We build complete goods-to-person systems for warehouses and need the vehicle that goes into them: a low mobile robot that drives under a storage shelf, lifts it and carries it to a picker. The shelf must keep its heading while the robot turns beneath it, because the aisles leave no room for a swinging shelf. We install and service the fleet ourselves. Batteries must change on site without stripping the lifting gear, and a dead robot must be pushable.

Floors are dry indoor concrete. Codes are laid on the floor and fixed under each shelf's middle. Shelves measure 1,220 by 1,020 mm and stand on corner legs. Our charging head, 90 by 74 mm, sits 147 mm above the floor. It has two 50 A contacts and two data contacts, which must part first.

| Need | Target or limit |
|---|---|
| Payload | 1,000 kg, centre up to 100 mm off and 1.2 m high |
| Clear height under shelf | 305 mm |
| Gaps between legs | 920 and 1,120 mm |
| Shelf feet off the floor | at least 25 mm, within 5 s |
| Turning circle of the body | 1,250 mm at most |
| Speed | 1.8 m/s empty, 1.4 m/s loaded |
| Loaded stop, once braking starts | 1.4 m at most |
| Quarter turn under a still shelf | 4 s at most |
| Floor bumps and dips | 5 mm |
| Foot or knee on the body's ends | 900 N |
| Own mass | 162 kg |
| Supply and duty | 48 V, 8 h running |
| Protection, safety | IP20, ISO 3691-4 |
| Volume | 2,000 a year |
| Build cost | €9,500 |

**Design reasoning**

The shelf fixes the envelope. I take 275 mm as the lowered height, which leaves 30 mm of air under a 305 mm shelf. A 60 mm stroke uses up that air and lifts the feet another 30. A width of 830 leaves 45 each side between the closer legs. The axle lies under the middle of the lifting table, so the body spins about the shelf's centre, and round ends keep its circle small.

**Grip that grows with the load**

Stopping 1,180 kg at 1.1 m/s² takes 1.3 kN, so at a friction of 0.5 the two tyres need 2.6 kN on them. Plain sprung wheels would need that force all the time, but the empty robot weighs only 1.8 kN and would rise off its castors. Wheels fixed to the chassis lose contact in a dip.

So each drive wheel shares a rocker with the castor behind it. The rocker pivots 235 mm behind the axle. Driving forward, the pivots take 374/609 of a centred load and the tyres 141/376 of that, which is 23%. A spring on each rocker's nose gives grip when empty: 9.9 N/mm compressed 29 mm is 290 N. I estimate 0.7 kN on each tyre empty and 1.85 kN loaded. In reverse the castors swing round and the share falls to 18%, which I accept because reversing is slow.

The front castors are bolted to the chassis. With the load 100 mm aft and 1.2 m high, the nose lifts at about 9.81 × 135/1,092 = 1.2 m/s². I start at 0.55. Stopping in reverse tips it the same way, and 1.1 is too near that limit, so reversing needs a gentler ramp.

That start needs 1,180 × 0.55 = 650 N plus about 170 N of rolling drag, or 41 N m at each 200 mm wheel. A 750 W servo through 15:1 gives 34 N m continuously and 100 N m at its peak. The gearbox allows 110 N m and 4.1 kN radially, so its own bearings carry the wheel. At 3,000 rpm the robot does 2.09 m/s.

The rockers are ductile iron. With 5.5 kN on a castor I estimate 170 MPa in them, still to be tested; cast A356 would yield. The hubs are ductile iron too, with 15 mm of hard NBR moulded on.

**Lifting a load that leans**

In a stop, a load 100 mm forward and 1.2 m high puts 9.81 × 0.1 + 1.1 × 1.0 = 2.1 kN m on the lift. One central screw would block the cameras' view. Two screws side by side would leave that moment to the guides, and over two 30 mm bushes it means about 35 kN of edge force on each. Three ball screws on a 240 mm circle take it along their axes. The front one carries (9.81 × 0.185 + 1.1 × 1.0)/0.205 = 14 kN against a rating of 29, and the other two pull 2 kN each.

Two 30 mm columns take only side load and the table's torque. The nuts float 0.5 mm each way on coated washers, so columns and screws don't fight.

Three motors would need electronic synchronising and cost more. One 400 W servo drives all three screws through 10:1 and a 3:1 belt stage. Lifting 10.2 kN on a 10 mm lead takes 18 N m at the screws, about 0.7 N m at a motor rated 1.27. The brake sits ahead of the belts, so I run two side by side. A raised shelf pulls 255 N, which either belt holds alone. An idler keeps at least 85 degrees of wrap on each screw pulley.

**A turntable with a hole in it**

A central shaft would hide the shelf's code. A four-point slewing ring leaves the middle open, so two cameras stand back to back there on a fixed bracket, and no wire crosses the ring. A 400 W servo through 25:1 and a 22-tooth pinion on the ring's 132 teeth gives 160 N m and 120 deg/s. Its gearbox is right-angled, because an upright motor would not fit below the platform.

**Making it**

The chassis is one A356 sand casting, milled and painted. A die for a part over a metre long doesn't pay at 2,000 a year. The turntable is sand cast in A356 as well. The smaller lift platform and inner disc are worth a gravity die each. The lift base is ductile iron, since the front screw bends it to about 160 MPa, close to where A356 yields.

Decks and brackets are laser cut, and bent where needed. Covers are moulded, because their tongues, scanner channels and thin ribs need two formed faces. The top cover, waist bands and gear guard get holes 1 mm over the screw, to take the scatter of their shrinkage.

The top cover rests at each end on an 8 mm aluminium bearer with four posts. A 900 N foot midway over the longest span, 376 mm, gives 84.6 N m, or 124 MPa in a section 64 wide. The plate yields near 190.

Someone will step on the disc in the middle of the table too. So it is cast in A356 with a 5 mm wall, and a ring beneath it rests on the table 61 mm from the bore. With 900 N at the bore I estimate 110 MPa, against the 160 or so at which A356 yields. A 3 mm disc in ABS would see 300, and ABS yields near 40.

**Sensing, power and cables**

One PL d laser scanner looks ahead. Rated scanners in the rear corners would cost far more, so I fit plain lidars there, hold reversing and spinning to 0.3 m/s at the rim, and guard both ends with contact edges. These stand only 8 mm off their rails, while a stop from 0.3 m/s takes at least 0.3²/2.2 = 41 mm, so they could crush a foot. They must be deep and soft enough for the whole stop, reaction time included, within the 830 mm width and the 77 mm that the turning circle leaves at each end; if that is too little, reversing must be slower still.

The 48 V, 40 Ah pack stands at the rear. Its main fuse, two contactors in series and a precharge branch feed two dual servo drives. The drives' supply runs over the right top plate, the controls and the battery's data over the left. The rocking wheel motors and the rising table motor get slack loops.

**Putting it together, taking it apart**

The lift base is built aside and bolted down on two dowels. Its drive, belts, hatch and cameras follow, then the rockers on their pins, the platform, ring, decks, electronics and battery. Shells and side covers come next, then the table, and the top cover drops past it last.

To change the battery, the top cover, rear bearer, rear shell and charging port come off. The pack slides back 32 mm from under its cleat, lifts 42 and leaves over the rim, with the table in place. A 24 V pack at the service socket opens the wheel brakes, so a dead robot can be pushed.

**Check against the brief**

- Payload: on a level floor the screws hold on paper, 14 kN against 29; the stress in chassis, platform and turntable has yet to be worked out. Missed when one front castor hangs free: with the shelf 100 mm forward, the other takes 1,000 × 335/609 = 550 kg in passing, and more in a stop, against a 500 kg rating. All four castors need a higher rating, at the robot's speed; the worst load, in a stop and with the robot's own weight, has yet to be worked out. Bigger ones need wider recesses, which the battery hems in at the rear, and perhaps more height. The model that follows has neither the stronger castors nor the deeper contact edges yet, and both hold up its release.
- Height and gaps: met, 275 and 830 mm.
- Shelf feet: 30 mm by the sizes, in about 4 s. What the rubber pad's squash and the tilt under an off-centre load take from that is to be tested; over 5 mm, the stroke must grow.
- Turning circle: met, 1,095 mm over the contact edges; deeper ones must stay within 1,250.
- Speed: met by the drives, 2.09 m/s empty against 1.8 and 1.6 loaded against 1.4; castors are usually rated at walking pace, so the stronger ones must be rated for these speeds, and tested.
- Loaded stop: 1.6²/2.2 = 1.16 m, to be tested. With the load forward and high, I estimate the tyres hold only 1.14 m/s² at a friction of 0.5, barely above the 1.1 ramp. That ramp must drop to 1.0, which still stops it in 1.6²/2 = 1.28 m against 1.4.
- Quarter turn: 2.9 s at the 0.3 m/s rim limit, or 0.625 × 1.571/0.3 = 3.3 s if deeper edges fill the turning circle, plus ramps; to be tested.
- Floor: met for the drive wheels, a dip of 6 and a bump of 8 mm; a front castor can hang free over a hollow.
- Foot on the ends: to be tested. The bearer's longest span holds on paper, but its rear corners overhang posts that stand on unsupported deck. I must work out the deck's bending there, and thicken it if it yields. The disc in the middle of the table bears the same 900 N on paper, at about 110 MPa.
- Own mass: missed. The estimates add up to 183 kg, 13% over, with the iron lift base and rockers among the heavy items. I see no cheap way to shed 21 kg, so I ask the buyer: is 183 kg acceptable, plus what stronger castors and deeper contact edges add?
- 48 V: met. Eight hours: to be tested; 1,920 Wh allows 240 W on average. The electronics take up to 4.5 × 24 = 108 W and rolling a full shelf 170 × 1.4 = 238 W, so it can't run loaded without pause. I ask the buyer for the duty cycle; it may need charging between runs or a bigger pack.
- Charging head: to be checked, since it must reach in over the deeper contact edge. The pocket is 100 by 84 mm at its mouth, 147 mm up, and the data pins are 7 mm shorter.
- Battery change and pushing: provided for, to be tested.
- IP20: to be tested. ISO 3691-4: missed until the contact edges take up the whole stop, and then still to be tested.
- Volume: the processes are chosen for 2,000 a year.
- Cost: not costed; parts and assembly must be priced against the €9,500. The single rated scanner, the single lift motor and the sand castings serve it.

design.py (build123d, millimetres) builds the pieces and their assembly, and ends with product, the parts list, where each made piece names the folder of its shop programs. Its other words: bodies: what moves as one, the first standing still; joins: how the copies of a body hold; joints: a tree, each at 0 in the pose drawn; stops: copies that meet at the end of a range; couples: gears, screws, belts and cables; rolls: how it runs on the floor; springs: their two ends; order: each copy with the way it comes from, and how far; show: about six seconds of the product at work; along: threaded on before the wire is fixed; carries: the load of its use; yearly: how many are made in a year; spec: the ratings, loads, sizes and flows of such a product; drives: what moves each axis; tools: tool points with their payload; harnesses: wires and cables with their ends, holds and runs, cut to length. Part 1 of 5:

FILE: design.py
"""Shelf-lifting warehouse robot, 1000 kg: two drive wheels on rockers, a three-screw lift and a turntable. +x is the rear, -y the left."""
import math
from functools import cache

from build123d import *


# ---- Skin
SKIN = [  # height, half width, front, rear, front corner, rear corner, how far ahead the front arc's centre lies
    (38, 409.5, 531.5, 531.5, 14, 14, 0),
    (155, 407, 529, 529, 14, 14, 0),
    (202, 406.5, 528.5, 528.5, 80, 14, 22),
    (242, 405.5, 528, 524, 105, 25, 42),
    (265, 402, 525, 509, 120, 70, 55),
]
WALL, SEAM = 3, 0.4
ROOT_R = WALL / 2  # where a moulding's walls meet
WIDE_M4_HOLE_D, WIDE_M5_HOLE_D = 5, 6  # in mouldings whose screws stand far apart: they take the scatter of their shrinkage
RIM_Z, LEDGE_Z, LEDGE_OUT, PANEL_Z, END_Z, LIP_Z = 38, 47, 5.5, 68, 81, 92
PANEL_TOP, CHANNEL_Z0, CHANNEL_Z1, COVER_Z, COVER_TOP = 204, 216, 240, 251, 265
TONGUE_H, TONGUE_T, PANEL_TONGUE_X = 5, 2.2, 280
SWEEP_A, SWEEP_TOP_U, SWEEP_FOOT_U, SWEEP_END_U, SWEEP_RADII = 36, -50, 22, 62, (55, 45)  # the side panels' swept ends
WAIST_FRONT_A, WAIST_REAR_A, WAIST_END_Y = 132, 45, 178
CHANNEL_Y, CHANNEL_FRONT_X, CHANNEL_END_Y, CHANNEL_BEVEL = 365, -335, 186, 1.8
ROOF_ROOT_END_Y = 305  # the blend over the channel's roof ends short of the skin's crease
WAIST_SCREW_X, WAIST_SCREW_Z, COVER_TAB_W, COVER_TAB_T = 186, 233, 24, 2.6
SLOT_X, SLOT_Z0, SLOT_Z1 = -440, 138, 164
PANEL_SCREW_X, PANEL_SCREW_Z, SCREW_SLOT_L, END_SCREW_A, END_SCREW_Z = 180, 76, 15, 16.5, 86
POCKET_W, POCKET_H, POCKET_Z, POCKET_X0, POCKET_X1, POCKET_BLEND = 100, 84, 147, 470, 523, 2
CONTROL_A, CONTROL_W, CONTROL_H, CONTROL_Z, CONTROL_R = -43.6, 74, 60, 125, 523.5
FITTING_U, FITTING_V = 20, 15.5
CONTROL_T = 2
STOP_ANGLES, STOP_Z, CUP_D, CUP_RIM_D, CUP_FLOOR_D, CUP_DEPTH, CUP_R = (-138.2, 41.8), 140, 63, 68, 57, 21, 532  # the second, at the rear right
STOP_HEAD_D, STOP_COLLAR_D = 40, 48
STOP_FLUTES = 12
LENSES = {  # direction, the window's corners across and up with their radii, board's distance, length and height
    "rear": (9.5, [(-85, 210, 1.5), (73, 210, 14), (89, 230, 1.5), (-72, 230, 14)], 508, 140, 220),
    "front": (151.5, [(-126, 217, 16), (144, 217, 1.5), (129, 240, 14), (-141, 240, 1.5)], 495, 220, 228),
}
LENS_BOSS_DROP, LENS_BOSS_IN, LENS_BOND = 17, 14, 0.2
SCANNER_A, SCANNER_R, SCANNER_Z, SCANNER_HEAD_D = 47.2, 495, 168, 42
FRONT_SCANNER_X, FRONT_HEAD_D = -474, 70
FRONT_SCANNER_Z, FRONT_SCANNER_W, FRONT_BODY_H, FRONT_SCANNER_H, SCANNER_PLATE_T = 84, 80, 50, 95, 4  # it scans 67 above its foot, in the middle of the slot
COVER_T, COVER_RIB_T, COVER_RIB_R, COVER_RIB_ANGLES = 4, 2.6, 496, range(-49, 50, 7)
BEARER_R0, BEARER_R1, BEARER_A, BEARER_T = 412, 476, 50, 8

# ---- Turntable
TABLE_A = -11
TABLE_R, TABLE_Z0, TABLE_Z1, OPENING_R = 389, 248, 268, 394
PAD_Z, TOP_Z, SECTOR_R0, SECTOR_R1, SECTORS, SECTOR_GAP = 271, 275, 280, 386, 12, 18
DISC_R, DISC_BORE_R, GROOVE_W, GROOVE_DEEP, DISC_SCREW_R, PAD_HOLE_R = 213, 98, 13, 4, 201, 226
DISC_T, DISC_FOOT_R0, DISC_FOOT_R1 = 5, 159, 166  # it bears a 900 N foot at its bore; the ring under it rests on the table, inside the table's screws
FLANGE_Z, TABLE_HEAD_Z, TABLE_BORE_R, TABLE_HUB_R, SPIGOT_Z, TABLE_RIBS = 261, 257, 157, 229, 244, 24
DISC_SKIRT_Z, WELL_CONE_Z = 256, 240
WELL_Z0, WELL_R0, WELL_T, WELL_GLASS_D, WELL_SEAT_R, WELL_SCREW_R = 186, 39, 2.5, 90, 1, 114
HOIST_R, HOIST_BOSS_D, HOIST_Z = 185, 30, 266  # under the inner disc: seats for three DIN 580 M10 eye bolts, collar 25, shank 17

# ---- Chassis
BELLY_Z, FLOOR_Z, PAD_TOP, RIB_TOP, CAMERA_HOLE_D, CAMERA_WINDOW_D = 25, RIM_Z, 48, 59, 100, 110
BELLY_POCKET_Z, LIP_PLAY, STEP_RELIEF_D = 31, 0.1, 6
HATCH_Z, HATCH_T, HATCH_OPEN, HATCH_LAP = 28.5, 1.5, 8, 16  # the opening lies HATCH_OPEN off the pulleys
HATCH_BREAK = 0.3  # on the cut edges that a hand meets under the belly
CASTOR_X, CASTOR_Y, CASTOR_H, CASTOR_BOLT, CASTOR_PLATE, CASTOR_WHEEL_D, CASTOR_WHEEL_W, CASTOR_TRAIL = 350, 250, 104, 38, 96, 75, 30, 26
FRONT_CASTOR_X, FRONT_CASTOR_Y = -400, 175
TOWER_D, TOWER_TOP, TOWER_ROOM_D, CASTOR_PAD_D = 164, 118, 148, 130  # over the front castors
COLLAR_D, COLLAR_ROOM_D, COLLAR_TOP, DECK_POST_D, DECK_POST_TOP = 168, 155, 70, 22, 138  # round the rear castors
CROSS_RIB_X, CROSS_RIB_TOP = (-365, 277), 66
SPAR_Y, SPAR_W, SPAR_TOP, SADDLE_Z = 268, 14, 84, 52  # from each front tower to the fork; it dips under the wheel's gearbox
DECK_T = 5
DECK_Z, REAR_DECK_Z = TOWER_TOP + DECK_T, DECK_POST_TOP + DECK_T
RAIL_R, RAIL_Z, RAIL_A, RAIL_SCREW_ANGLES = 531.4, 57, 46.5, (-44, -22, 0, 22, 44)

# ---- Drive units
WHEEL_D, WHEEL_W, TRACK, HUB_D, HUB_WEB, HUB_PILOT_D, HUB_PCD = 200, 50, 700, 170, 12, 63, 50
HUB_WINDOW_D, HUB_WINDOW_R = 25, 56
AXLE_Z = WHEEL_D / 2
# Each drive wheel shares a sprung rocker with the castor behind it. The springs give the tyres their grip when empty, the pivot's place adds 23% of the payload: 1.85 kN each with 1000 kg.
ROCKER_Y, ROCKER_T, ROCKER_R, GEARBOX_PILOT_D, GEARBOX_PCD = 305, 16, 65, 90, 109
PIVOT_X, PIVOT_Z, PIVOT_D, PIVOT_BORE_D, PIVOT_BOSS_D, PIVOT_BOSS_L, PIVOT_FLANGE_T, PIVOT_END_PLAY = 235, 108, 25, 32, 52, 63, 3.5, 0.4  # for two flanged bushes to ISO 2795
EYE_W, EYE_Z0, EYE_Z1, EYE_HOLE_D, SHELF_T = 54, 75, 95, 24, 16  # the nose's eye rides on a post, between the post's boss and its shoulder
SPRING_D, SPRING_WIRE, SPRING_COILS, SPRING_FREE, SPRING_GUIDE_D = 42, 4.5, 8, 129, 30  # 9.9 N/mm, 290 N as fitted
ROCK = (-1.1, 1.5)  # the wheel in a dip of 6, and on a bump of 8
FORK_W, FORK_T, FORK_ROOT_Z, FORK_TOP, KEEPER_T, KEEPER_ARM = 60, 20, 74, DECK_POST_TOP, 5, 17
POST_X, POST_Y, POST_D, POST_PLAY, POST_Z0, POST_BOSS_D = 190, 335, 20, 0.2, 46, 32
TOP_PLATE_Z, TOP_PLATE_T, TOP_PLATE_X, WING_X, TOP_PLATE_Y0, TOP_PLATE_Y1 = 195, 5, 220, 232, 222, 385
SPRING_L = TOP_PLATE_Z - EYE_Z1
LANES_Y, TIES_X = (236, 260, 284), (-195, -100, 0, 100, 195)
FIT, LEAD_IN = 0.04, 0.6  # play comes off a pilot or a pin
PRESS, PIN_PRESS = 0.06, 0.03  # a bush is sold over size, and pressed in on a mandrel that sizes its bore; the hole for an m6 pin is reamed under size

# ---- Lift
STROKE, OVERRUN, LEAD = 60, 2, 10
# Three screws carry the shelf's weight and tilting moment along their axes: in a stop with 1000 kg 100 forward and 1.2 m high, 14 kN on the front one and 2 kN of pull on the others
SCREW_R, SCREW_ANGLES, SCREW_TOP, NUT_Z0, NUT_SEAT_Z, NUT_D, NUT_PCD = 120, {"front": 180, "left": -45, "right": 45}, 259, 112, 182, 40, 51
NUT_Z1, NUT_FLANGE_D, NUT_FLATS = NUT_Z0 + 85, 62, 48  # DIN 69051, 25 x 10
# The nuts float on PTFE-coated washers, which slip at a twentieth of the load; shoulder screws in wide holes take their torque and pull
NUT_FLOAT, NUT_END_PLAY, SLIDE_WASHER_T, SHOULDER_D, SHOULDER_L, SHOULDER_THREAD_L = 0.5, 0.1, 1.5, 6, 25, 9.5
# Two columns guide the platform and take the side loads and the table's reaction, with 0.04 of play in their bushes
COLUMN_X, COLUMN_Y, COLUMN_D, COLUMN_Z0, GUIDE_BORE_D, GUIDE_BUSH_L, GUIDE_ROOM_D, GUIDE_Z0, GUIDE_Z1 = 165, 175, 30, 70, 38, 30, 48, 116, 168
GUIDE_BOSS_D, GUSSET_R = 56, 86
COLUMN_TOP = GUIDE_Z1 + STROKE + OVERRUN
BASE_Z0, BASE_Z1, BASE_PAD_Z, FOOT_Y, HOUSING_TOP, BEARING_D, BEARING_W, CAP_PCD = 64, 76, 78, 225, 100, 47, 14, 63
STOP_WASHER_T, CAP_T = 5, 4
DOWEL_D, DOWEL_SLOT_L, DOWEL_SLOT_DEEP, DOWEL_VENT_D = 8, 10, 14, 6.6  # one dowel stands in a reamed hole of the base; the other clocks it, in a slot that points at the first
COLUMN_BOSS_TOP = GUIDE_Z0 - 4 - OVERRUN
# Two belts run side by side. The screws run back with 255 N of belt pull, which either holds alone; at each start the drive winds them up against the lower stop, and finds a lost one by the stretch
PULLEY_Z, PULLEY_W, BELT_PITCH, BELT_W, BELT_BACK, SCREW_TEETH, MOTOR_TEETH = 36.5, 21, 5, 10, 1.7, 72, 24
PULLEY_RIM_W, PULLEY_SKIRT, PULLEY_FLANGE_T = 25, 6, 1  # the rim reaches below the hub, round the shaft's washer
PULLEY_RIM_Z, BELT_SPACING = PULLEY_Z - PULLEY_SKIRT, (PULLEY_RIM_W - PULLEY_FLANGE_T) / 2
IDLER_AT, IDLER_D, IDLER_SEAT_Z = (-185, -69), 50, 61  # on the belts' backs: every screw's pulley is wrapped by 85 degrees or more
LIFT_MOTOR_AT, LIFT_PLATE_Z, LIFT_PLATE_T = (-266, -95), 61, 6
DRAW_SEAT_X, DRAW_Y, DRAW_Z, DRAW_SEAT_D = -372, -72, 84, 12  # a screw draws the motor plate forward to tension the belts, and a nut locks it
DRAW_SEAT_YS, DRAW_SEAT_Z0 = (DRAW_Y - 6, DRAW_Y + 24), DRAW_Z - 8
DRAW_TAB_ROOT, DRAW_TAB_Y, DRAW_TAB_W, DRAW_TAB_H = -62, DRAW_Y - LIFT_MOTOR_AT[1], 22, 33  # on the plate
PLATFORM_Z0, PLATFORM_Z1, PLATFORM_RIB_Z, RING_Z, TURN_SEAT_Z = 204, 216, 184, 214, 202
RING_BOSS_D, RING_BOSS_Z = 20, RING_Z - 18
NUT_BOSS_Z, NUT_HEAD_Z, TURN_HEAD_Z = NUT_SEAT_Z + SLIDE_WASHER_T, NUT_SEAT_Z + SHOULDER_L - NUT_END_PLAY, TURN_SEAT_Z + 8
MODULE, RING_TEETH, PINION_TEETH, BACKLASH = 3, 132, 22, 0.15
RING_BORE_R, RING_RACE_R, RING_INNER_BOLT_R, RING_OUTER_BOLT_R = 140, 166, 151, 181
PINION_X, PINION_Z, PINION_HUB_H, PINION_H, PINION_SEAT_H, PINION_BORE_D = MODULE * (RING_TEETH + PINION_TEETH) / 2, 210, 9, 32.5, 26, 20
GUARD_GAP, GUARD_T, GUARD_TOP = 4, 2.5, 246
FENCE_DRAFT, HOOD_DRAFT = 0.7, 3  # the hood's core shuts on the fence's, so it has more draft
HOME_AT, HOME_PIN_D, HOME_Z, HOME_SWITCH_L = (189, 116), 10, TABLE_Z0 - 2.5, 55
FLAG_X, FLAG_D, FLAG_L, FLAG_Z0 = -160, 10, 100, 113
SWITCH_FACE_X = FLAG_X - FLAG_D / 2 - 2
SWITCH_X, SWITCH_L, SWITCH_ADJUST, SWITCH_Z = SWITCH_FACE_X - 12, 35, 3, (FLAG_Z0 + 1, FLAG_Z0 + STROKE - 1)  # the flag's lower end passes a switch 1 before each end of the stroke
CAMERA_SHELF_Z, CAMERA_SHELF_T, CAMERA_H, CAMERA_LAMP_R, GLASS_T, BOOT_T = 131, 3, 48, 32, 3, 2.5

# ---- Servos and gearboxes
SERVO_80 = dict(side=80, pilot=70, pcd=90, shaft=19, shaft_l=30, stator=88, brake=34, encoder=22)  # 48 V, 750 W, 2.4 N m
SERVO_60 = dict(side=60, pilot=50, pcd=70, shaft=14, shaft_l=30, stator=70, brake=30, encoder=19)  # 48 V, 400 W, 1.27 N m
WHEEL_RATIO, LIFT_RATIO, TURN_RATIO = 15, 10, 25
WHEEL_BOX_L, LIFT_BOX_L = 67, 57
TURN_STAGES_L, TURN_BEVEL_BOX, TURN_FLANGE_OUT, TURN_LEAD_OUT, TURN_LEAD_APART = 78, 66, 62, 42, 14  # two planetary stages over a bevel stage; the motor lies toward the left
TURN_AXIS_DROP = TURN_STAGES_L + TURN_BEVEL_BOX / 2
LIFT_BOX_PILOT_D, LIFT_BOX_PCD, TURN_BOX_PILOT_D, TURN_BOX_PCD = 40, 52, 60, 90

# ---- Electrics
# With top cover, rear bearer, rear shell and charging port off, the pack is drawn back 32 from under its cleat, lifted 42 and taken out over the rim
BATTERY_X, BATTERY_Z, BATTERY_L, BATTERY_W, BATTERY_H, BATTERY_TOE = 372, 51, 152, 320, 150, 7
CLEAT_Z, CLEAT_T, CLEAT_L = CROSS_RIB_TOP + 2, 5, 110
DRIVE_X, DRIVE_Y, DRIVE_H, UNIT_FOOT_T = -285, 218, 34, 4
MAIN_BOARD_AT, MAIN_BOARD, POWER_BOARD_AT, POWER_BOARD, BOARD_T, STANDOFF_H = (-372, 0), (110, 170), (342, 214), (140, 80), 1.6, 10
COMPUTER_AT, CONVERTER_AT, SAFETY_AT, CONTACTORS_AT = (-268, 50), (-390, 172), (-390, -172), [(246, 304), (296, 304)]
SPEAKER_AT, ROOF_POST_H, ROOF_T = (310, -250), 80, 2
POCKET_BRACKET_X, POCKET_FOOT_Z, CONTACT_WASHER_T, M6_NUT_H, LUG_T = 456, BATTERY_Z, 1.5, 5.2, 1.2
CONTACT_AF, CONTACT_COLLAR_H, CONTACT_PIN_D, CONTACT_STUD_L, POWER_PIN_L, PILOT_PIN_L = 14, 3, 10, 18, 22, 15  # the pilots part first, and the charge stops
EDGE_LEAD_ANGLES, EDGE_LEAD_D = (-132.4, 47.6), 12
SCANNER_ARM, SCANNER_DROP = 116, 32


def polar(r, angle, z=0):
    return (r * math.cos(math.radians(angle)), r * math.sin(math.radians(angle)), z)


def facing(angle, r=0, z=0):
    """The upright plane that looks outward at this angle: x runs round the robot, y is up."""
    return Plane(origin=polar(r, angle, z), x_dir=polar(1, angle + 90), z_dir=polar(1, angle))


def corners(x, y):
    return [(x, y), (-x, y), (-x, -y), (x, -y)]


def circle_of(r, count, start=0, about=(0, 0)):
    return [(about[0] + p[0], about[1] + p[1]) for p in (polar(r, start + 360 * k / count) for k in range(count))]


def rounded(points):
    """A face through (x, y) corners; a third number rounds that corner."""
    if sum(a[0] * b[1] - b[0] * a[1] for a, b in zip(points, points[1:] + points[:1])) < 0:
        points = points[::-1]
    with BuildSketch() as sketch:
        Polygon(*[p[:2] for p in points], align=None)
        for x, y, radius in (p for p in points if len(p) > 2):
            fillet(sketch.vertices().sort_by_distance((x, y, 0))[0], radius)
    return sketch.sketch


def prism(face, z0, z1, plane=Plane.XY, draft=0):
    """The face drawn from z0 to z1 of the plane, narrowing by the draft as it goes."""
    with BuildPart() as body:
        with BuildSketch(plane.offset(z0)):
            add(face)
        extrude(amount=z1 - z0, taper=draft)
    return body.part


def block(x0, x1, y0, y1, z0, z1):
    return Solid.make_box(x1 - x0, y1 - y0, z1 - z0, Plane(origin=(x0, y0, z0)))


def turned(profile):
    """A body of revolution about z through (radius, z) corners."""
    with BuildPart() as body:
        with BuildSketch(Plane.XZ):
            add(rounded(profile))
        revolve(axis=Axis.Z)
    return body.part


def rods(places, d, z0, z1, plane=Plane.XY):
    """Cylinders at these places of a plane, for holes and plain bosses."""
    return [plane * Solid.make_cylinder(d / 2, z1 - z0, Plane(origin=(x, y, z0))) for x, y in places]


def cones(places, d, z0, z1, draft=2, plane=Plane.XY):
    """Drafted bosses that stand on z0 and are d across at z1."""
    foot = d / 2 + abs(z1 - z0) * math.tan(math.radians(draft))
    return [plane * Solid.make_cone(foot, d / 2, abs(z1 - z0), Plane(origin=(x, y, z0), z_dir=(0, 0, z1 - z0))) for x, y in places]


def seats(places, d, mouth, floor, plane=Plane.XY):
    """Bores that fit something, with a lead-in chamfer at the mouth."""
    way = math.copysign(1, floor - mouth)
    bore = turned([(0, mouth - way), (d / 2 + LEAD_IN, mouth - way), (d / 2 + LEAD_IN, mouth), (d / 2, mouth + way * LEAD_IN), (d / 2, floor), (0, floor)])
    return [plane.location * Pos(x, y) * bore for x, y in places]


def mirrored(piece, plane=Plane.XZ):
    with BuildPart() as other:
        add(piece)
        mirror(about=plane, mode=Mode.REPLACE)
    return other.part


# ======== Skin and covers

def plan(z, half, front, rear, front_corner, rear_corner, nose, inset):
    """The outline at one height: two flats and two end arcs, blended at the corners."""
    edges, ends = [], []
    for way, reach, corner, shift in ((1, rear, rear_corner, 0), (-1, front, front_corner, nose)):
        angle = math.degrees(math.asin((half - corner) / (reach - shift - corner)))
        centre = Vector(shift, 0) + polar(reach - shift - corner, angle)
        blend = [centre + polar(corner - inset, a) for a in (angle, (angle + 90) / 2, 90)]
        left, right = ([Vector(way * p.X, side * p.Y, z) for p in blend] for side in (-way, way))
        edges.append([Edge.make_three_point_arc(*left[::-1]), Edge.make_three_point_arc(left[0], (way * (reach - inset), 0, z), right[0]), Edge.make_three_point_arc(*right)])
        ends.append((left[2], right[2]))
    return Wire([*edges[0], Edge.make_line(ends[0][1], ends[1][0]), *edges[1], Edge.make_line(ends[1][1], ends[0][0])])


@cache
def skin(inset=0.0):
    """The robot's outer body, less an inset all round. Every cover and the chassis rim are cut from it."""
    return Solid.make_loft([plan(*row, inset) for row in SKIN], ruled=True)


def layer(z0, z1):
    return block(-600, 600, -500, 500, z0, z1)


def band(outer, inner, z0, z1):
    """A ring of the skin between two insets and two heights."""
    with BuildPart() as ring:
        add(skin(outer))
        add(layer(z0, z1), mode=Mode.INTERSECT)
        add(skin(inner), mode=Mode.SUBTRACT)
    return ring.part


def tongue(z):
    """The joggled strip by which a cover's top edge tucks in behind the cover above."""
    with BuildPart() as strip:
        add(band(WALL - 1, WALL + 0.2 + TONGUE_T, z - 3.5, z + TONGUE_H))
        add(band(WALL - 2, WALL + 0.2, z, z + TONGUE_H + 1), mode=Mode.SUBTRACT)
    return strip.part


def sector(a0, a1, z0, z1):
    return prism(rounded([(0, 0), *(polar(900, a0 + (a1 - a0) * k / 3)[:2] for k in range(4))]), z0, z1)


def panel_field(gap=0.0, reach=SWEEP_END_U):
    """The room that the left side panel takes of the skin, grown by a gap."""
    with BuildPart() as field:
        edge = [(-170, 30), (reach + gap, 30), (reach + gap, END_Z + gap), (SWEEP_FOOT_U + 0.6 * gap, END_Z + gap, SWEEP_RADII[1] - gap),
                (SWEEP_TOP_U + 0.6 * gap, PANEL_TOP + gap, SWEEP_RADII[0] + gap), (-170, PANEL_TOP + gap)]
        add(prism(rounded(edge), 400, 560, facing(-SWEEP_A)))
        add(block(0, 320, -450, -380, 30, PANEL_TOP + gap))
        mirror(about=Plane.YZ)
    return field.part


def waist_field(gap=0.0):
    """The room that the left waist band takes of the skin, grown by a gap."""
    turn = math.degrees(gap / SKIN[0][2])
    with BuildPart() as field:
        add(sector(-WAIST_FRONT_A - turn, -10, PANEL_TOP + SEAM - 2 * gap, 280))
        add([sector(-WAIST_REAR_A + turn, 0, 150, CHANNEL_Z0 - WALL - 0.5 - gap), block(0, 950, -WAIST_END_Y + gap, 50, 150, 290)], mode=Mode.SUBTRACT)
        add(block(-300, 50, -WAIST_END_Y + gap, 50, 150, 290), mode=Mode.SUBTRACT)
    return field.part


def channel(grow=0.0):
    """The left corner scanner's field of view. Half a degree of draft on floor and roof narrows its rear end"""
    back = [(CHANNEL_FRONT_X - 2, -450), (CHANNEL_FRONT_X, -384), (-300, -CHANNEL_Y), (262, -CHANNEL_Y), (300, -330), (362, -330), (482, -CHANNEL_END_Y), (560, -CHANNEL_END_Y), (560, -450)]
    with BuildPart() as room:
        with BuildSketch(Plane.XY.offset(CHANNEL_Z0 - 10)):
            add(rounded(back))
            if grow:
                offset(amount=grow, kind=Kind.INTERSECTION)
        extrude(amount=50)
        low, high = CHANNEL_Z0 - grow, CHANNEL_Z1 + grow
        add(prism(rounded([(-460, low - 0.5), (-170, low + 2.2), (-170, high - 2.2), (-460, high + 0.5)]), -600, 600, Plane.YZ), mode=Mode.INTERSECT)
        if grow < WALL:
            fillet([edge for k in (0, -1) for edge in room.faces().sort_by(Axis.Z)[k].edges()], ROOT_R + grow)
    return room.part


def front_slot(grow=0.0):
    """The front scanner's field of view, with draft on floor and roof."""
    low, high = SLOT_Z0 - grow, SLOT_Z1 + grow
    return prism(rounded([(-540, low), (SLOT_X + grow, low + 1.8, ROOT_R + grow), (SLOT_X + grow, high - 1.8, ROOT_R + grow), (-540, high)]), -400, 400, Plane.XZ)


def lens_window(end, grow=0.0):
    """The opening of the right-hand lens of that end."""
    with BuildPart() as window:
        with BuildSketch(facing(LENSES[end][0], 470)):
            add(rounded(LENSES[end][1]))
            if grow:
                offset(amount=grow)
        extrude(amount=75)
    return window.part


def stop_opening(angle):
    return rods([(0, 0)], CUP_D + 0.2, 515, 540, facing(angle, 0, STOP_Z))[0]


def control_window():
    return prism(rounded([(x, y, 5) for x, y in corners(CONTROL_W / 2, CONTROL_H / 2)]), 515, 540, facing(CONTROL_A, 0, CONTROL_Z))


def pocket_window():
    return prism(rounded([(x, POCKET_Z + y, 2) for x, y in corners(POCKET_W / 2, POCKET_H / 2)]), 515, 540, Plane.YZ)


def pocket_mouth():
    """The bevel round the charging pocket's window."""
    flare = rounded([(x, POCKET_Z + y, 8) for x, y in corners(POCKET_W / 2 + 5.5, POCKET_H / 2 + 5.5)])
    face = skin_at(POCKET_Z, 2) - 0.5
    return prism(flare, face + 5.5 - POCKET_BLEND, face - POCKET_BLEND - 1, Plane.YZ, 45)


def skin_at(z, column):
    """A size of the upright lower skin at this height; column 1 is the half width, 2 the end radius."""
    return SKIN[0][column] + (SKIN[1][column] - SKIN[0][column]) * (z - SKIN[0][0]) / (SKIN[1][0] - SKIN[0][0])


def end_screw_seats(middle):
    return [facing(middle + a, skin_at(END_SCREW_Z - 5, 2), END_SCREW_Z) for a in (-END_SCREW_A, END_SCREW_A)]


def side_seats(side, x, y, z):
    return [Plane(origin=(way * x, side * y, z), z_dir=(0, side, 0)) for way in (-1, 1)]


def panel_screw_seats(side):
    return side_seats(side, PANEL_SCREW_X, skin_at(PANEL_SCREW_Z - 5, 1), PANEL_SCREW_Z)


def waist_screw_seats(side):
    return side_seats(side, WAIST_SCREW_X, CHANNEL_Y, WAIST_SCREW_Z)


def bores(screw_seats, d, depth):
    """Holes that go down from screw seats."""
    return [rods([(0, 0)], d, -depth, 1, seat)[0] for seat in screw_seats]


@cache
def side_panel():
    """The left panel without its openings."""
    with BuildPart() as panel:
        add(band(0, WALL, PANEL_Z + SEAM, PANEL_TOP + 5))
        add(panel_field(), mode=Mode.INTERSECT)
        add(tongue(PANEL_TOP) & block(-PANEL_TONGUE_X, PANEL_TONGUE_X, -450, 0, 0, 300))
        with BuildSketch(Plane.XZ.offset(SKIN[0][1] - 10)):
            with Locations((-PANEL_SCREW_X, PANEL_SCREW_Z), (PANEL_SCREW_X, PANEL_SCREW_Z)):
                SlotOverall(SCREW_SLOT_L, 5.5)
        extrude(amount=12, mode=Mode.SUBTRACT)
    return panel.part


def make_side_panel_left():
    with BuildPart() as panel:
        add(side_panel())
        add([control_window(), stop_opening(STOP_ANGLES[0])], mode=Mode.SUBTRACT)
    return panel.part


def make_side_panel_right():
    with BuildPart() as panel:
        add(mirrored(side_panel()))
        add(stop_opening(STOP_ANGLES[1]), mode=Mode.SUBTRACT)
    return panel.part


def scanner_hole(side, z0=CHANNEL_Z0 - 6):
    """The drafted opening in a channel's floor through which a scanner's head rises."""
    return cones([polar(SCANNER_R, side * SCANNER_A)[:2]], SCANNER_HEAD_D + 3, z0, CHANNEL_Z0 + 4, 1)[0]


def front_scanner_bay(grow=0, z0=SLOT_Z0 - 6):
    """The front scanner's head rises through the slot's floor and roof."""
    return cones([(FRONT_SCANNER_X, 0)], FRONT_HEAD_D + 3 + 2 * grow, z0, SLOT_Z1 + 6, 1)[0]


def channel_lips(waist):
    """The edges in which the channel's floor meets the skin."""
    floor = max((face for face in waist.faces() if face.normal_at().Z > 0.99 and abs(face.center().Z - CHANNEL_Z0) < 2.5), key=lambda face: face.area)
    return [edge for edge in floor.outer_wire().edges() if not skin(0.5).is_inside(edge @ 0.5)]


@cache
def make_waist_band_left():
    trough, roof_end = channel(WALL) & skin(1), block(0, 600, -ROOF_ROOT_END_Y, 0, WAIST_SCREW_Z, COVER_Z)
    with BuildPart() as waist:
        add(band(0, WALL, PANEL_TOP - 5, COVER_Z))
        add(trough - roof_end)
        fillet([edge for edge in waist.edges(Select.NEW) if not CHANNEL_Z0 < (edge @ 0.5).Z < CHANNEL_Z1 + WALL - 0.5], ROOT_R)
        add(trough & roof_end)
        back = [edge for edge in waist.edges() if abs((edge % 0.5).Z) < 0.1 and all(skin(2 * WALL).is_inside(end) for end in edge.vertices())]
        fillet(back, ROOT_R + WALL)
        add(tongue(COVER_Z))
        add(waist_field(), mode=Mode.INTERSECT)
        add(channel(), mode=Mode.SUBTRACT)
        chamfer(channel_lips(waist.part), CHANNEL_BEVEL)
        add([scanner_hole(-1), *bores(waist_screw_seats(-1), WIDE_M5_HOLE_D, 5)], mode=Mode.SUBTRACT)
    return waist.part


def make_waist_band_right():
    return mirrored(make_waist_band_left())


def end_wall(middle):
    """What the side panels and waist bands leave of one end of the skin."""
    with BuildPart() as wall:
        add(band(0, WALL, PANEL_Z, COVER_Z))
        add(tongue(COVER_Z))
        add(sector(middle - 49, middle + 49, 0, 300), mode=Mode.INTERSECT)
        for field in (panel_field(SEAM, 340), waist_field(SEAM)):
            add(field, mode=Mode.SUBTRACT)
            add(field.mirror(Plane.XZ), mode=Mode.SUBTRACT)
        with BuildSketch([Plane(origin=seat.origin, x_dir=(0, 1, 0), z_dir=(1, 0, 0)) for seat in end_screw_seats(middle)]):
            SlotOverall(SCREW_SLOT_L, 5.5)
        extrude(amount=8, both=True, mode=Mode.SUBTRACT)
    return wall.part


def make_front_shell():
    with BuildPart() as shell:
        add(end_wall(180))
        add(front_slot(WALL) & skin(1))
        fillet(shell.edges(Select.NEW), ROOT_R)
        add(front_scanner_bay(WALL) & layer(SLOT_Z0 - 1, SLOT_Z1 + 1))
        add(front_slot(), mode=Mode.SUBTRACT)
        add([lens_window("front"), lens_window("front").mirror(Plane.XZ), front_scanner_bay()], mode=Mode.SUBTRACT)
    return shell.part


def make_rear_shell():
    with BuildPart() as shell:
        add(end_wall(0))
        add([lens_window("rear"), lens_window("rear").mirror(Plane.XZ), pocket_window()], mode=Mode.SUBTRACT)
        add(pocket_mouth(), mode=Mode.SUBTRACT)
    return shell.part


def table_opening():
    return turned([(0, COVER_Z + 1), (OPENING_R - 0.3, COVER_Z + 1), (OPENING_R, COVER_TOP + 1), (0, COVER_TOP + 1)])


def top_moulding():
    with BuildPart() as cover:
        add(skin())
        add(layer(COVER_Z + SEAM, 300), mode=Mode.INTERSECT)
        fillet(cover.faces().sort_by(Axis.Z)[-1].edges(), 4)
        extrude((skin() & layer(COVER_Z + SEAM + 2, 300)).faces().sort_by(Axis.Z)[0].moved(Pos(0, 0, -5)), 30, dir=(0, 0, 1), mode=Mode.INTERSECT)  # a land at the parting line
        add(skin(WALL) & layer(0, COVER_TOP - COVER_T), mode=Mode.SUBTRACT)
        # The collar round the table
        add(turned([(OPENING_R - 2, COVER_Z + 1), (OPENING_R + 2.5, COVER_Z + 1), (OPENING_R + 2.8, COVER_TOP - 1), (OPENING_R - 2, COVER_TOP - 1)]))
        add([rib(polar(OPENING_R + 1, end + a), polar(COVER_RIB_R, end + a), COVER_RIB_T, COVER_TOP - 2, COVER_Z, 0.55) for end in (0, 180) for a in COVER_RIB_ANGLES])
        add(table_opening(), mode=Mode.SUBTRACT)
        chamfer(cover.faces().sort_by(Axis.Z)[-1].inner_wires()[0].edges(), 1)
        # Four tabs hang behind the waist bands and share their screws, so the cover lifts off past the table
        for x, y in corners(WAIST_SCREW_X, CHANNEL_Y - WALL - COVER_TAB_T / 2):
            add(prism(rounded([(x + u, y + v) for u, v in corners(COVER_TAB_W / 2, COVER_TAB_T / 2 + 0.2)]), COVER_TOP - 2, WAIST_SCREW_Z - 7.5, draft=0.55))
    return cover.part


def make_top_cover():
    with BuildPart() as cover:
        add(top_moulding())
        add(bores(waist_screw_seats(-1) + waist_screw_seats(1), 6, 8), mode=Mode.SUBTRACT)
    return cover.part


def lens_bosses(end):
    _, _, _, length, z = LENSES[end]
    return [(way * (length / 2 - LENS_BOSS_IN), z - LENS_BOSS_DROP) for way in (-1, 1)]


@cache
def lens(end):
    """The right-hand lens of that end: a hollow diffuser on a flange that is bonded behind the shell."""
    angle, window, board_r, _, z = LENSES[end]
    u0, u1 = min(p[0] for p in window), max(p[0] for p in window)
    with BuildPart() as part:
        flange = rounded([(u0, z - 23, 3), (u1, z - 23, 3), (u1, z + 15, 3), (u0, z + 15, 3)])
        add(band(WALL + LENS_BOND, WALL + 2.2, 180, 260) & prism(flange, 470, 545, facing(angle)))
        add(band(0, WALL + 1, 180, 260) & lens_window(end, -0.25))
        hollow = rounded([(u + du, v + dv, max(r - 3, 1)) for (u, v, r), (du, dv) in zip(window, ((5, 2.7), (-1.5, 2.7), (-5, -2.7), (1.5, -2.7)))])
        add(skin(2.4) & prism(hollow, 470, 545, facing(angle)), mode=Mode.SUBTRACT)
        for boss in cones(lens_bosses(end), 6.5, 535, board_r, 1, facing(angle)):
            add(boss & skin(WALL + 1))
        add([pin & skin(WALL + 1.8) for pin in cones(lens_bosses(end), 1.8, board_r - 1, board_r + 30, 0.5, facing(angle))], mode=Mode.SUBTRACT)
    return part.part


def make_front_lens_right():
    return lens("front")


def make_front_lens_left():
    return mirrored(lens("front"))


def make_rear_lens_right():
    return lens("rear")


def make_rear_lens_left():
    return mirrored(lens("rear"))


def make_stop_cup():
    """Sinks the stop button into the corner, with room for fingertips round it; latched, the head still stands 4 proud. Its rim lies on z = 0."""
    r, floor = CUP_D / 2, CUP_FLOOR_D / 2
    with BuildPart() as cup:
        with BuildSketch(Plane.XZ):
            add(rounded([(11.15, -CUP_DEPTH - 2), (floor, -CUP_DEPTH - 2, 3), (r, -2), (CUP_RIM_D / 2, -2), (CUP_RIM_D / 2, 0, 1), (r - 1.7, 0, 3), (floor - 1.7, -CUP_DEPTH, 1), (11.15, -CUP_DEPTH)]))
        revolve(axis=Axis.Z)
    return cup.part


def make_load_pad():
    with BuildPart() as pad:
        add(turned([(DISC_R + 1.5, TABLE_Z1), (TABLE_R, TABLE_Z1), (TABLE_R - 0.3, PAD_Z), (DISC_R + 1.8, PAD_Z)]))
        with BuildSketch(Plane.XY.offset(PAD_Z)) as sectors:
            Circle(SECTOR_R1)
            Circle(SECTOR_R0, mode=Mode.SUBTRACT)
            with PolarLocations(SECTOR_R1 - 50, SECTORS):
                Rectangle(140, SECTOR_GAP, mode=Mode.SUBTRACT)
            fillet(sectors.vertices(), 4)
        extrude(amount=TOP_Z - PAD_Z)
        chamfer(pad.edges().group_by(Axis.Z)[-1], 1)
        add(rods(circle_of(PAD_HOLE_R, 6), 9, TABLE_Z1 - 1, TOP_Z), mode=Mode.SUBTRACT)
    return pad.part


def disc_grooves(grow=0.0):
    half, floor = GROOVE_W / 2 + grow, PAD_Z - GROOVE_DEEP - grow
    return [prism(rounded([(-half + 1, floor), (half - 1, floor), (half + 0.25, PAD_Z + 1), (-half - 0.25, PAD_Z + 1)]), 80, 230, facing(a)) for a in range(0, 360, 60)]


def make_inner_disc():
    with BuildPart() as disc:
        add(turned([(DISC_BORE_R, PAD_Z, 1.5), (DISC_BORE_R - 0.5, DISC_SKIRT_Z), (DISC_BORE_R + 3.5, DISC_SKIRT_Z), (DISC_BORE_R + 4.2, PAD_Z - DISC_T, ROOT_R),
                    (DISC_FOOT_R0 - 0.2, PAD_Z - DISC_T, ROOT_R), (DISC_FOOT_R0, FLANGE_Z), (DISC_FOOT_R1, FLANGE_Z), (DISC_FOOT_R1 + 0.2, PAD_Z - DISC_T, ROOT_R),
                    (DISC_R - 4, PAD_Z - DISC_T, ROOT_R), (DISC_R - 3.7, FLANGE_Z), (DISC_R + 0.3, FLANGE_Z), (DISC_R, PAD_Z, 1.5)]))
        under = turned([(DISC_BORE_R + 1, FLANGE_Z), (DISC_R - 1, FLANGE_Z), (DISC_R - 1, PAD_Z - 1), (DISC_BORE_R + 1, PAD_Z - 1)])
        add([groove & under for groove in disc_grooves(DISC_T)])
        add(cones(circle_of(DISC_SCREW_R, 6), 9.5, PAD_Z - GROOVE_DEEP - 1, FLANGE_Z, 1))
        add(disc_grooves(), mode=Mode.SUBTRACT)
        add(rods(circle_of(DISC_SCREW_R, 6), 4.5, FLANGE_Z - 1, PAD_Z) + rods(HOIST_EYES, HOIST_BOSS_D + 3, FLANGE_Z, HOIST_Z + 1), mode=Mode.SUBTRACT)  # with room over the hoisting bosses
    return disc.part


WELL_BOLTS = circle_of(WELL_SCREW_R, 3)


def make_camera_well():
    """A glass, bonded on the ledge in its throat, keeps dust and drips off both cameras and is wiped from above."""
    r, seat, ledge = DISC_BORE_R, WELL_GLASS_D / 2 + WELL_SEAT_R, WELL_Z0 + WELL_T
    with BuildPart() as well:
        add(turned([(WELL_R0, WELL_Z0), (seat + WELL_T, WELL_Z0), (seat + WELL_T + 0.2, ledge + 2.5, WELL_T), (r + 1, WELL_CONE_Z - 2.8, WELL_T), (r + 3.5, WELL_CONE_Z - 2.8, WELL_T / 2),
                    (r + 4.5, RING_Z), (r + 7, RING_Z), (r + 6, WELL_CONE_Z, WELL_T), (r + 2.2, WELL_CONE_Z, WELL_T / 2), (r + 2, DISC_SKIRT_Z - 2), (r + 0.2, DISC_SKIRT_Z - 2),
                    (r, WELL_CONE_Z, WELL_T), (seat + 0.1, ledge + 3), (seat, ledge, WELL_SEAT_R), (WELL_R0, ledge)]))
        with BuildSketch(Plane.XY.offset(RING_Z)):
            with PolarLocations(WELL_SCREW_R - 1.5, len(WELL_BOLTS)):
                RectangleRounded(18, 16, 1.5)
        extrude(amount=WELL_T)
        add(rods(WELL_BOLTS, 4.5, RING_Z - 1, RING_Z + 4), mode=Mode.SUBTRACT)
    return well.part


RAIL_SECTION = [(0, -9.5), (8, -9.5), (8, -5.5), (6.8, -5.5), (6.8, -8), (1.5, -8), (1.5, 8), (6.8, 8), (6.8, 5.5), (8, 5.5), (8, 9.5), (0, 9.5)]


def round_the_end(section, a0, a1):
    """A section (out from the rim, up from the rail's middle) swept along the end arc."""
    with BuildPart() as strip:
        with BuildSketch(Plane.XZ.rotated((0, 0, a0))):
            with Locations((RAIL_R, RAIL_Z)):
                add(section)
        revolve(axis=Axis.Z, revolution_arc=a1 - a0)
    return strip.part


def rail_screw_seats(middle):
    return [facing(middle + a, RAIL_R + 1.5, RAIL_Z) for a in RAIL_SCREW_ANGLES]


def make_edge_rail():
    with BuildPart() as rail:
        add(round_the_end(rounded(RAIL_SECTION), -RAIL_A, RAIL_A))
        add(bores(rail_screw_seats(0), 4.5, 3), mode=Mode.SUBTRACT)
    return rail.part


def make_safety_edge():
    """A hollow EPDM contact edge with moulded end caps; its barbed foot is rolled into the rail, whose lips grip it by 2.2 a side."""
    upper = [(1.7, 4.4), (1.7, 5.4), (5.7, 7.7), (6.7, 7.7), (6.7, 5.4), (8.1, 5.4), (8.1, 9), (16, 9, 7.5)]
    section = rounded([(4.2, 4.4), *upper, *[(p[0], -p[1], *p[2:]) for p in upper[::-1]], (4.2, -4.4)])
    cap = rounded([(0.2, -9.2), (16.1, -9.2, 7.5), (16.1, 9.2, 7.5), (0.2, 9.2)])
    with BuildPart() as edge:
        add(round_the_end(section, -RAIL_A - 0.1, RAIL_A + 0.1))
        for way in (-1, 1):
            add(round_the_end(cap, *sorted((way * (RAIL_A + 0.05), way * (RAIL_A + 2.3)))))
            add(prism(rounded([polar(RAIL_R + 7, way * (RAIL_A + 2.35))[:2], polar(RAIL_R + 18, way * (RAIL_A + 1.3))[:2], polar(RAIL_R + 18, way * (RAIL_A + 2.35))[:2]]), 40, 70), mode=Mode.SUBTRACT)
    return edge.part


CONTACTS, POCKET_SCREWS = corners(20, 18), corners(42, 32)


def make_charging_pocket():
    """Open toward +z; the outside of its back wall lies on z = 0."""
    depth = POCKET_X1 - POCKET_X0 + 6
    with BuildPart() as pocket:
        add(prism(rounded([(x, y, 4 + WALL) for x, y in corners(POCKET_W / 2 + WALL, POCKET_H / 2 + WALL)]), depth, 0, draft=2))
        add(prism(rounded([(x, y, 4) for x, y in corners(POCKET_W / 2, POCKET_H / 2)]), depth, WALL, draft=2), mode=Mode.SUBTRACT)
        fillet(roots(pocket.part, WALL, 1), ROOT_R)
        fillet(pocket.edges().group_by(Axis.Z)[0], ROOT_R + WALL)
        add(rods([(0, -POCKET_X0)], 2 * (POCKET_X1 + 2), -60, 60, Plane.XZ), mode=Mode.INTERSECT)
        add(cones(POCKET_SCREWS, 7, 0, POCKET_BRACKET_X - POCKET_X0, 1))
        add(cones(POCKET_SCREWS, 2.2, POCKET_BRACKET_X - POCKET_X0 - 1, 0, 0.5), mode=Mode.SUBTRACT)
        with BuildSketch(Plane.XY.offset(WALL)):  # nests that keep the contacts from turning
            with Locations(*CONTACTS):
                RegularPolygon(CONTACT_AF / 2 + 2.2, 6, major_radius=False)
                RegularPolygon(CONTACT_AF / 2 + 0.2, 6, major_radius=False, mode=Mode.SUBTRACT)
        extrude(amount=CONTACT_COLLAR_H - 0.5)
        add(rods(CONTACTS, 6.2, -1, WALL + 1), mode=Mode.SUBTRACT)
    return pocket.part


def contact(length):
    """A pin on a hexagon collar and an M6 stud"""
    r = CONTACT_PIN_D / 2
    with BuildPart() as pin:
        with BuildSketch():
            RegularPolygon(CONTACT_AF / 2, 6, major_radius=False)
        extrude(amount=CONTACT_COLLAR_H)
        add(turned([(0, -CONTACT_STUD_L), (2.4, -CONTACT_STUD_L), (3, 0.6 - CONTACT_STUD_L), (3, 1), (r, 1), (r, length - 2), (r - 2, length), (0, length)]))
    return pin.part


def make_charging_contact():
    return contact(POWER_PIN_L)


def make_pilot_contact():
    return contact(PILOT_PIN_L)


# ======== Chassis

def turned_by(points, angle, about):
    c, s = math.cos(math.radians(angle)), math.sin(math.radians(angle))
    return [(about[0] + x * c - y * s, about[1] + x * s + y * c) for x, y in points]


def both_sides(places):
    """Left, then right."""
    return [(x, side * y) for side in (-1, 1) for x, y in places]


def eye_height(z, angle, ahead):
    """The height of one face of the rocker's eye, so far ahead of its post, with the rocker at this angle."""
    return PIVOT_Z + (z - PIVOT_Z) / math.cos(math.radians(angle)) + (PIVOT_X + POST_X + ahead) * math.tan(math.radians(angle))


FRONT_CASTORS, REAR_CASTORS = both_sides([(FRONT_CASTOR_X, FRONT_CASTOR_Y)]), both_sides([(CASTOR_X, CASTOR_Y)])
SPRING_POSTS, PLAIN_POSTS = both_sides([(-POST_X, POST_Y)]), both_sides([(POST_X, POST_Y)])
CASTORS, POSTS, COLUMNS = REAR_CASTORS + FRONT_CASTORS, PLAIN_POSTS + SPRING_POSTS, corners(COLUMN_X, COLUMN_Y)[::2]
LIFT_SCREWS = [polar(SCREW_R, a)[:2] for a in SCREW_ANGLES.values()]
PIVOT_Y, FORK_GAP = ROCKER_Y + ROCKER_T / 2, PIVOT_BOSS_L + 2 * PIVOT_FLANGE_T + PIVOT_END_PLAY
PIVOT_PIN_L = FORK_GAP + 2 * FORK_T
KEEPER_Y, KEEPER_SEAT_Z = PIVOT_Y + PIVOT_PIN_L / 2, PIVOT_Z - 20
POST_BOSS_TOP, POST_SHOULDER_Z = eye_height(EYE_Z0, ROCK[0], POST_BOSS_D / 2), eye_height(EYE_Z1, ROCK[1], SPRING_GUIDE_D / 2 - 1)


def tip_radius(teeth):
    """Of an HTD 5M pulley."""
    return teeth * BELT_PITCH / (2 * math.pi) - 0.57


BELT_WHEELS = [(LIFT_MOTOR_AT, MOTOR_TEETH), *((LIFT_SCREWS[k], SCREW_TEETH) for k in (1, 2, 0))]

def belt_line(out, idler=False):
    """The closed line that runs round the four pulleys, this far off their tips; the idler bends its last span inward."""
    wheels = [(Vector(at), tip_radius(teeth) + out) for at, teeth in BELT_WHEELS] + [(Vector(IDLER_AT), out - BELT_BACK - 0.02 - IDLER_D / 2)] * idler
    normals = [math.degrees(math.atan2((b - a).Y, (b - a).X) - math.acos((ra - rb) / (b - a).length)) for (a, ra), (b, rb) in zip(wheels, wheels[1:] + wheels[:1])]
    edges = []
    for k, (at, r) in enumerate(wheels):
        on, off, (to, to_r) = normals[k - 1], normals[k], wheels[(k + 1) % len(wheels)]
        middle = on + (off - on) % math.copysign(360, r) / 2
        edges += [Edge.make_three_point_arc(at + polar(r, on), at + polar(r, middle), at + polar(r, off)), Edge.make_line(at + polar(r, off), to + polar(to_r, off))]
    return Wire(edges)


HATCH_BOLTS = [(round((span @ t).X), round((span @ t).Y)) for span in belt_line(HATCH_OPEN + HATCH_LAP / 2).edges().filter_by(GeomType.LINE) for t in (0, 0.5, 1)]
CASTOR_BOLTS = [p for at in CASTORS for p in turned_by(corners(CASTOR_BOLT, CASTOR_BOLT), 0, at)]
FOOT_BOLTS, FOOT_DOWELS = corners(COLUMN_X, FOOT_Y), corners(COLUMN_X - 17, FOOT_Y - 17)[::2]
LIFT_PLATE_SLOTS = [(-43, -22), (-9, 51), (36, -38)]
LIFT_PLATE_BOLTS, DRAW_SEAT = turned_by(LIFT_PLATE_SLOTS, 0, LIFT_MOTOR_AT), Plane(origin=(DRAW_SEAT_X, DRAW_Y, DRAW_Z), x_dir=(0, 1, 0), z_dir=(-1, 0, 0))
BATTERY_EARS = both_sides([(BATTERY_L / 2 + 12, 96)])
BATTERY_BOLTS, BATTERY_RESTS, CLEAT_BOLTS = turned_by(BATTERY_EARS, 0, (BATTERY_X, 0)), both_sides([(BATTERY_X - 36, 96), (BATTERY_X + 44, 96)]), both_sides([(CROSS_RIB_X[1], CLEAT_L / 2 - 10)])
FRONT_DECK_BOLTS = both_sides([(FRONT_CASTOR_X + 56, FRONT_CASTOR_Y)])
REAR_DECK_BOLTS = both_sides([(PIVOT_X - 19, PIVOT_Y + way * (FORK_GAP + FORK_T) / 2) for way in (-1, 1)])
# The bearers' posts also screw the decks down; only the outer rear ones, which stand over the rockers, take a nut
FRONT_BEARER_POSTS, REAR_BEARER_POSTS, OUTER_BEARER_POSTS = both_sides([(-423, 95), (-310, 310)]), both_sides([(424, 188)]), both_sides([(366, 285)])
SCANNER_PLATE_HOLES = both_sides([(0, 58)])
SCANNER_PLATE_BOLTS, SCANNER_PLATE_Z = turned_by(SCANNER_PLATE_HOLES, 0, (FRONT_SCANNER_X, 0)), FRONT_SCANNER_Z - SCANNER_PLATE_T
POCKET_BOLTS = [(POCKET_BRACKET_X + 26, side * 64) for side in (-1, 1)]
CONTROL_FEET, CONTROL_BOSS_TOP = [(-14, way * 37) for way in (-1, 1)], LIP_Z + 0.5
CONTROL_BOLTS = turned_by(CONTROL_FEET, CONTROL_A, polar(CONTROL_R, CONTROL_A))
CHASSIS_BOSSES = [  # places, diameter, machined height
    (FRONT_CASTORS, TOWER_D, TOWER_TOP), (corners(COLUMN_X, COLUMN_Y + 20), 96, PAD_TOP), (POSTS, POST_BOSS_D, POST_BOSS_TOP), (REAR_BEARER_POSTS, DECK_POST_D, DECK_POST_TOP),
    (FRONT_BEARER_POSTS, DECK_POST_D, TOWER_TOP), (LIFT_PLATE_BOLTS, 22, LIFT_PLATE_Z), (BATTERY_BOLTS + POCKET_BOLTS, 24, BATTERY_Z), (BATTERY_RESTS, 10, BATTERY_Z), (CLEAT_BOLTS, 18, CLEAT_Z),
    (SCANNER_PLATE_BOLTS, 22, SCANNER_PLATE_Z), (CONTROL_BOLTS, 24, CONTROL_BOSS_TOP),
]
CHASSIS_RIBS = [  # on the right side: from, to, width, top
    (FRONT_CASTORS[1], (-220, SPAR_Y), SPAR_W, SPAR_TOP), ((-220, SPAR_Y), (PIVOT_X - 20, SPAR_Y), SPAR_W, SPAR_TOP),
    ((-POST_X, SPAR_Y), (-POST_X, 396), 10, RIB_TOP), (FRONT_CASTORS[1], (-253, 396), 10, RIB_TOP),
    # These tie the tower, the collar and the rocker's fork to the rim, and the fork and the deck's post to the collar
    (FRONT_CASTORS[1], (-490, 214), 100, LIP_Z), (REAR_CASTORS[1], (434, 310), 72, COLLAR_TOP), ((PIVOT_X, 360), (PIVOT_X, 390), 24, RIB_TOP),
    ((PIVOT_X + 15, 285), (CASTOR_X - 50, 280), 36, RIB_TOP), ((PIVOT_X + 20, 266), (CASTOR_X - 50, 266), 40, COLLAR_TOP - 2), (REAR_CASTORS[1], REAR_BEARER_POSTS[1], 26, COLLAR_TOP),
]
BELLY_POCKETS = [((-30, -218), (80, 35)), ((-30, 212), (80, 42)), ((-415, 0), (36, 74)), ((-262, 82), (55, 45)), ((BATTERY_X - 5, 0), (66, 150))]  # middle, half sizes


def tray(levels, corner):
    """A body that follows the rim's plan through (height, inset) levels."""
    return Solid.make_loft([plan(z, *SKIN[0][1:4], corner, corner, 0, inset) for z, inset in levels], ruled=True)


def rib(a, b, width, z0, z1, draft=2):
    """A round-ended drafted bar from a to b, this wide at z0."""
    with BuildSketch() as bar:
        SlotArc(Edge.make_line(a, b), width)
    return prism(bar.sketch, z0, z1, draft=draft)


def cast_window(face, z, z0, z1):
    """An opening that is narrowest at z and is drafted both ways."""
    with BuildPart() as window:
        for end in (z0, z1):
            with BuildSketch(Plane.XY.offset(end)):
                add(face)
                offset(amount=abs(end - z) * math.tan(math.radians(2)))
            extrude(amount=z - end, taper=2)
    return window.part


def roots(part, z, way):
    """The edges along which ribs and bosses rise (way 1) or hang (way -1) from the level z."""
    walls = [face for face in part.faces() if way * (face.bounding_box().center().Z - z) > 0.3]
    return [edge for wall in walls for edge in wall.edges() if all(abs((edge @ t).Z - z) < 0.001 for t in (0, 0.5, 1))]


def castor_recesses():
    return [room - pad for room, pad in zip(cones(FRONT_CASTORS, TOWER_ROOM_D, BELLY_Z, CASTOR_H + 1), cones(FRONT_CASTORS, CASTOR_PAD_D, CASTOR_H + 2, CASTOR_H))]


def collar_rooms():
    return [room for end in (BELLY_Z - 1, CASTOR_H) for room in cones(REAR_CASTORS, COLLAR_ROOM_D, end, RIM_Z, 1.5)]


def pivot_fork(side, top=FORK_TOP):
    """Two cheeks on a plinth, with stock on their sides."""
    def slab(y, half_w, half_t, z0, z1):
        return prism(rounded([(PIVOT_X + u, side * y + v, 5) for u, v in corners(half_w, half_t)]), z0, z1, draft=1.5)

    cheek = (FORK_GAP + FORK_T) / 2
    return [slab(PIVOT_Y, FORK_W / 2 + 4, PIVOT_PIN_L / 2 + 7, FLOOR_Z, RIB_TOP + 2), *(slab(PIVOT_Y + way * cheek, FORK_W / 2 + 2, FORK_T / 2 + 4.5, RIB_TOP + 1, top) for way in (-1, 1))]


@cache
def chassis_casting(cored=True):
    """Cores form the front castors' recesses."""
    with BuildPart() as chassis:
        # Rim: ledge and wall
        add(skin() & layer(RIM_Z + 2, LIP_Z))
        add(tray([(RIM_Z, -LEDGE_OUT), (LEDGE_Z - 2, 0.2 - LEDGE_OUT), (LEDGE_Z - 0.5, 0.9 - LEDGE_OUT), (LEDGE_Z, 2.2 - LEDGE_OUT)], SKIN[0][4]))
        # Floor
        add(tray([(BELLY_Z, 58), (RIM_Z, 45)], 100))
        add(tray([(LEDGE_Z - 1, 17), (LEDGE_Z + 2, 13.5), (LIP_Z + 1, 12)], 30), mode=Mode.SUBTRACT)
        add(tray([(FLOOR_Z, 62), (LEDGE_Z, 48)], 100), mode=Mode.SUBTRACT)
        for places, d, top in [*CHASSIS_BOSSES, (REAR_CASTORS, COLLAR_D, COLLAR_TOP)]:
            reach = max(math.hypot(*p) for p in places) + d / 2
            add(cones(places, d, FLOOR_Z - 1 if reach < 480 else FLOOR_Z if reach < 520 else RIM_Z + 2, top))
        saddle = prism(rounded([(-60, LIP_Z + 1), (-24, SADDLE_Z, 45), (24, SADDLE_Z, 45), (60, LIP_Z + 1)]), -300, 300, Plane.XZ)
        within = tray([(BELLY_Z + 2, 58), (RIM_Z + 2, 45), (RIM_Z + 3, 6), (LIP_Z + 1, 6)], 100) - saddle
        for side in (-1, 1):
            add([rib((a[0], side * a[1]), (b[0], side * b[1]), width, FLOOR_Z - 1, top) & within for a, b, width, top in CHASSIS_RIBS])
            add(pivot_fork(side))
        add([rib((x, -y), (x, y), 14, FLOOR_Z - 1, CROSS_RIB_TOP) for x, y in zip(CROSS_RIB_X, (FRONT_CASTOR_Y, CASTOR_Y))])
        add(rib((CROSS_RIB_X[0], -FRONT_CASTOR_Y), (CROSS_RIB_X[0], DRAW_Y + 8), 22, FLOOR_Z - 1, DRAW_Z + 12))  # the draw screw's lug
        add(rib(CONTROL_BOLTS[0], (331, -393), 22, RIM_Z + 2, LIP_Z - 3))  # ties the control plate's boss to the side rim
        # Castor recesses, wells that the wheels drop out through, and the belt's opening with a rebate for its hatch
        if cored:
            add(castor_recesses(), mode=Mode.SUBTRACT)
        add(collar_rooms(), mode=Mode.SUBTRACT)
        for at, half in BELLY_POCKETS:
            add(prism(rounded([(x, y, 15) for x, y in turned_by(corners(*half), 0, at)]), BELLY_Z - 1, BELLY_POCKET_Z, draft=30), mode=Mode.SUBTRACT)
        for side in (-1, 1):
            add(cast_window(rounded([(x, side * 336 + y, 10) for x, y in corners(WHEEL_D / 2 + 4, 47)]), RIM_Z, BELLY_Z - 1, RIB_TOP), mode=Mode.SUBTRACT)
        add(prism(Face(belt_line(HATCH_OPEN + 0.5)), BELLY_Z - 1, FLOOR_Z + 1, draft=2), mode=Mode.SUBTRACT)
        add(prism(Face(belt_line(HATCH_OPEN + HATCH_LAP + 4)), BELLY_Z - 1, HATCH_Z, draft=30), mode=Mode.SUBTRACT)
    return chassis.part


LIP_R = skin_at(LIP_Z, 2) - WALL - LIP_PLAY


def lip_line(z=0):
    """The milled lip that the covers are screwed to."""
    reach, corner = skin_at(LIP_Z, 2), SKIN[0][4]
    return plan(z, skin_at(LIP_Z, 1), reach, reach, corner, corner, 0, WALL + LIP_PLAY)


def step_end(short, r):
    """The place at this radius that lies so far short of the rear end of the right side panel's step."""
    u = SWEEP_END_U + SEAM - short
    return turned_by([(math.sqrt(r * r - u * u), -u)], SWEEP_A, (0, 0))[0]


def cover_rebate():
    """What is milled off the rim: a high step for the end shells, and a low one for each side panel, with the cutter's relief at its ends."""
    field = panel_field(SEAM) & layer(PANEL_Z, END_Z + 0.2)
    with BuildPart() as rebate:
        add([layer(END_Z, LIP_Z + 1), field, field.mirror(Plane.XZ)])
        extrude(Face(lip_line(PANEL_Z - 1)), 30, dir=(0, 0, 1), mode=Mode.SUBTRACT)
        add(rods(corners(*step_end(STEP_RELIEF_D / 2 + 0.01, LIP_R)), STEP_RELIEF_D, PANEL_Z, LIP_Z + 1))
    return rebate.part


def keeper_seats(arm):
    """On the forks' outer faces, this far above and behind the pivot."""
    return [Plane(origin=(PIVOT_X + arm, side * KEEPER_Y, PIVOT_Z + arm), x_dir=(1, 0, 1), z_dir=(0, side, 0)) for side in (-1, 1)]


COVER_SEATS = [*panel_screw_seats(-1), *panel_screw_seats(1), *end_screw_seats(180), *end_screw_seats(0)]
RAIL_SEATS = [*rail_screw_seats(180), *rail_screw_seats(0)]
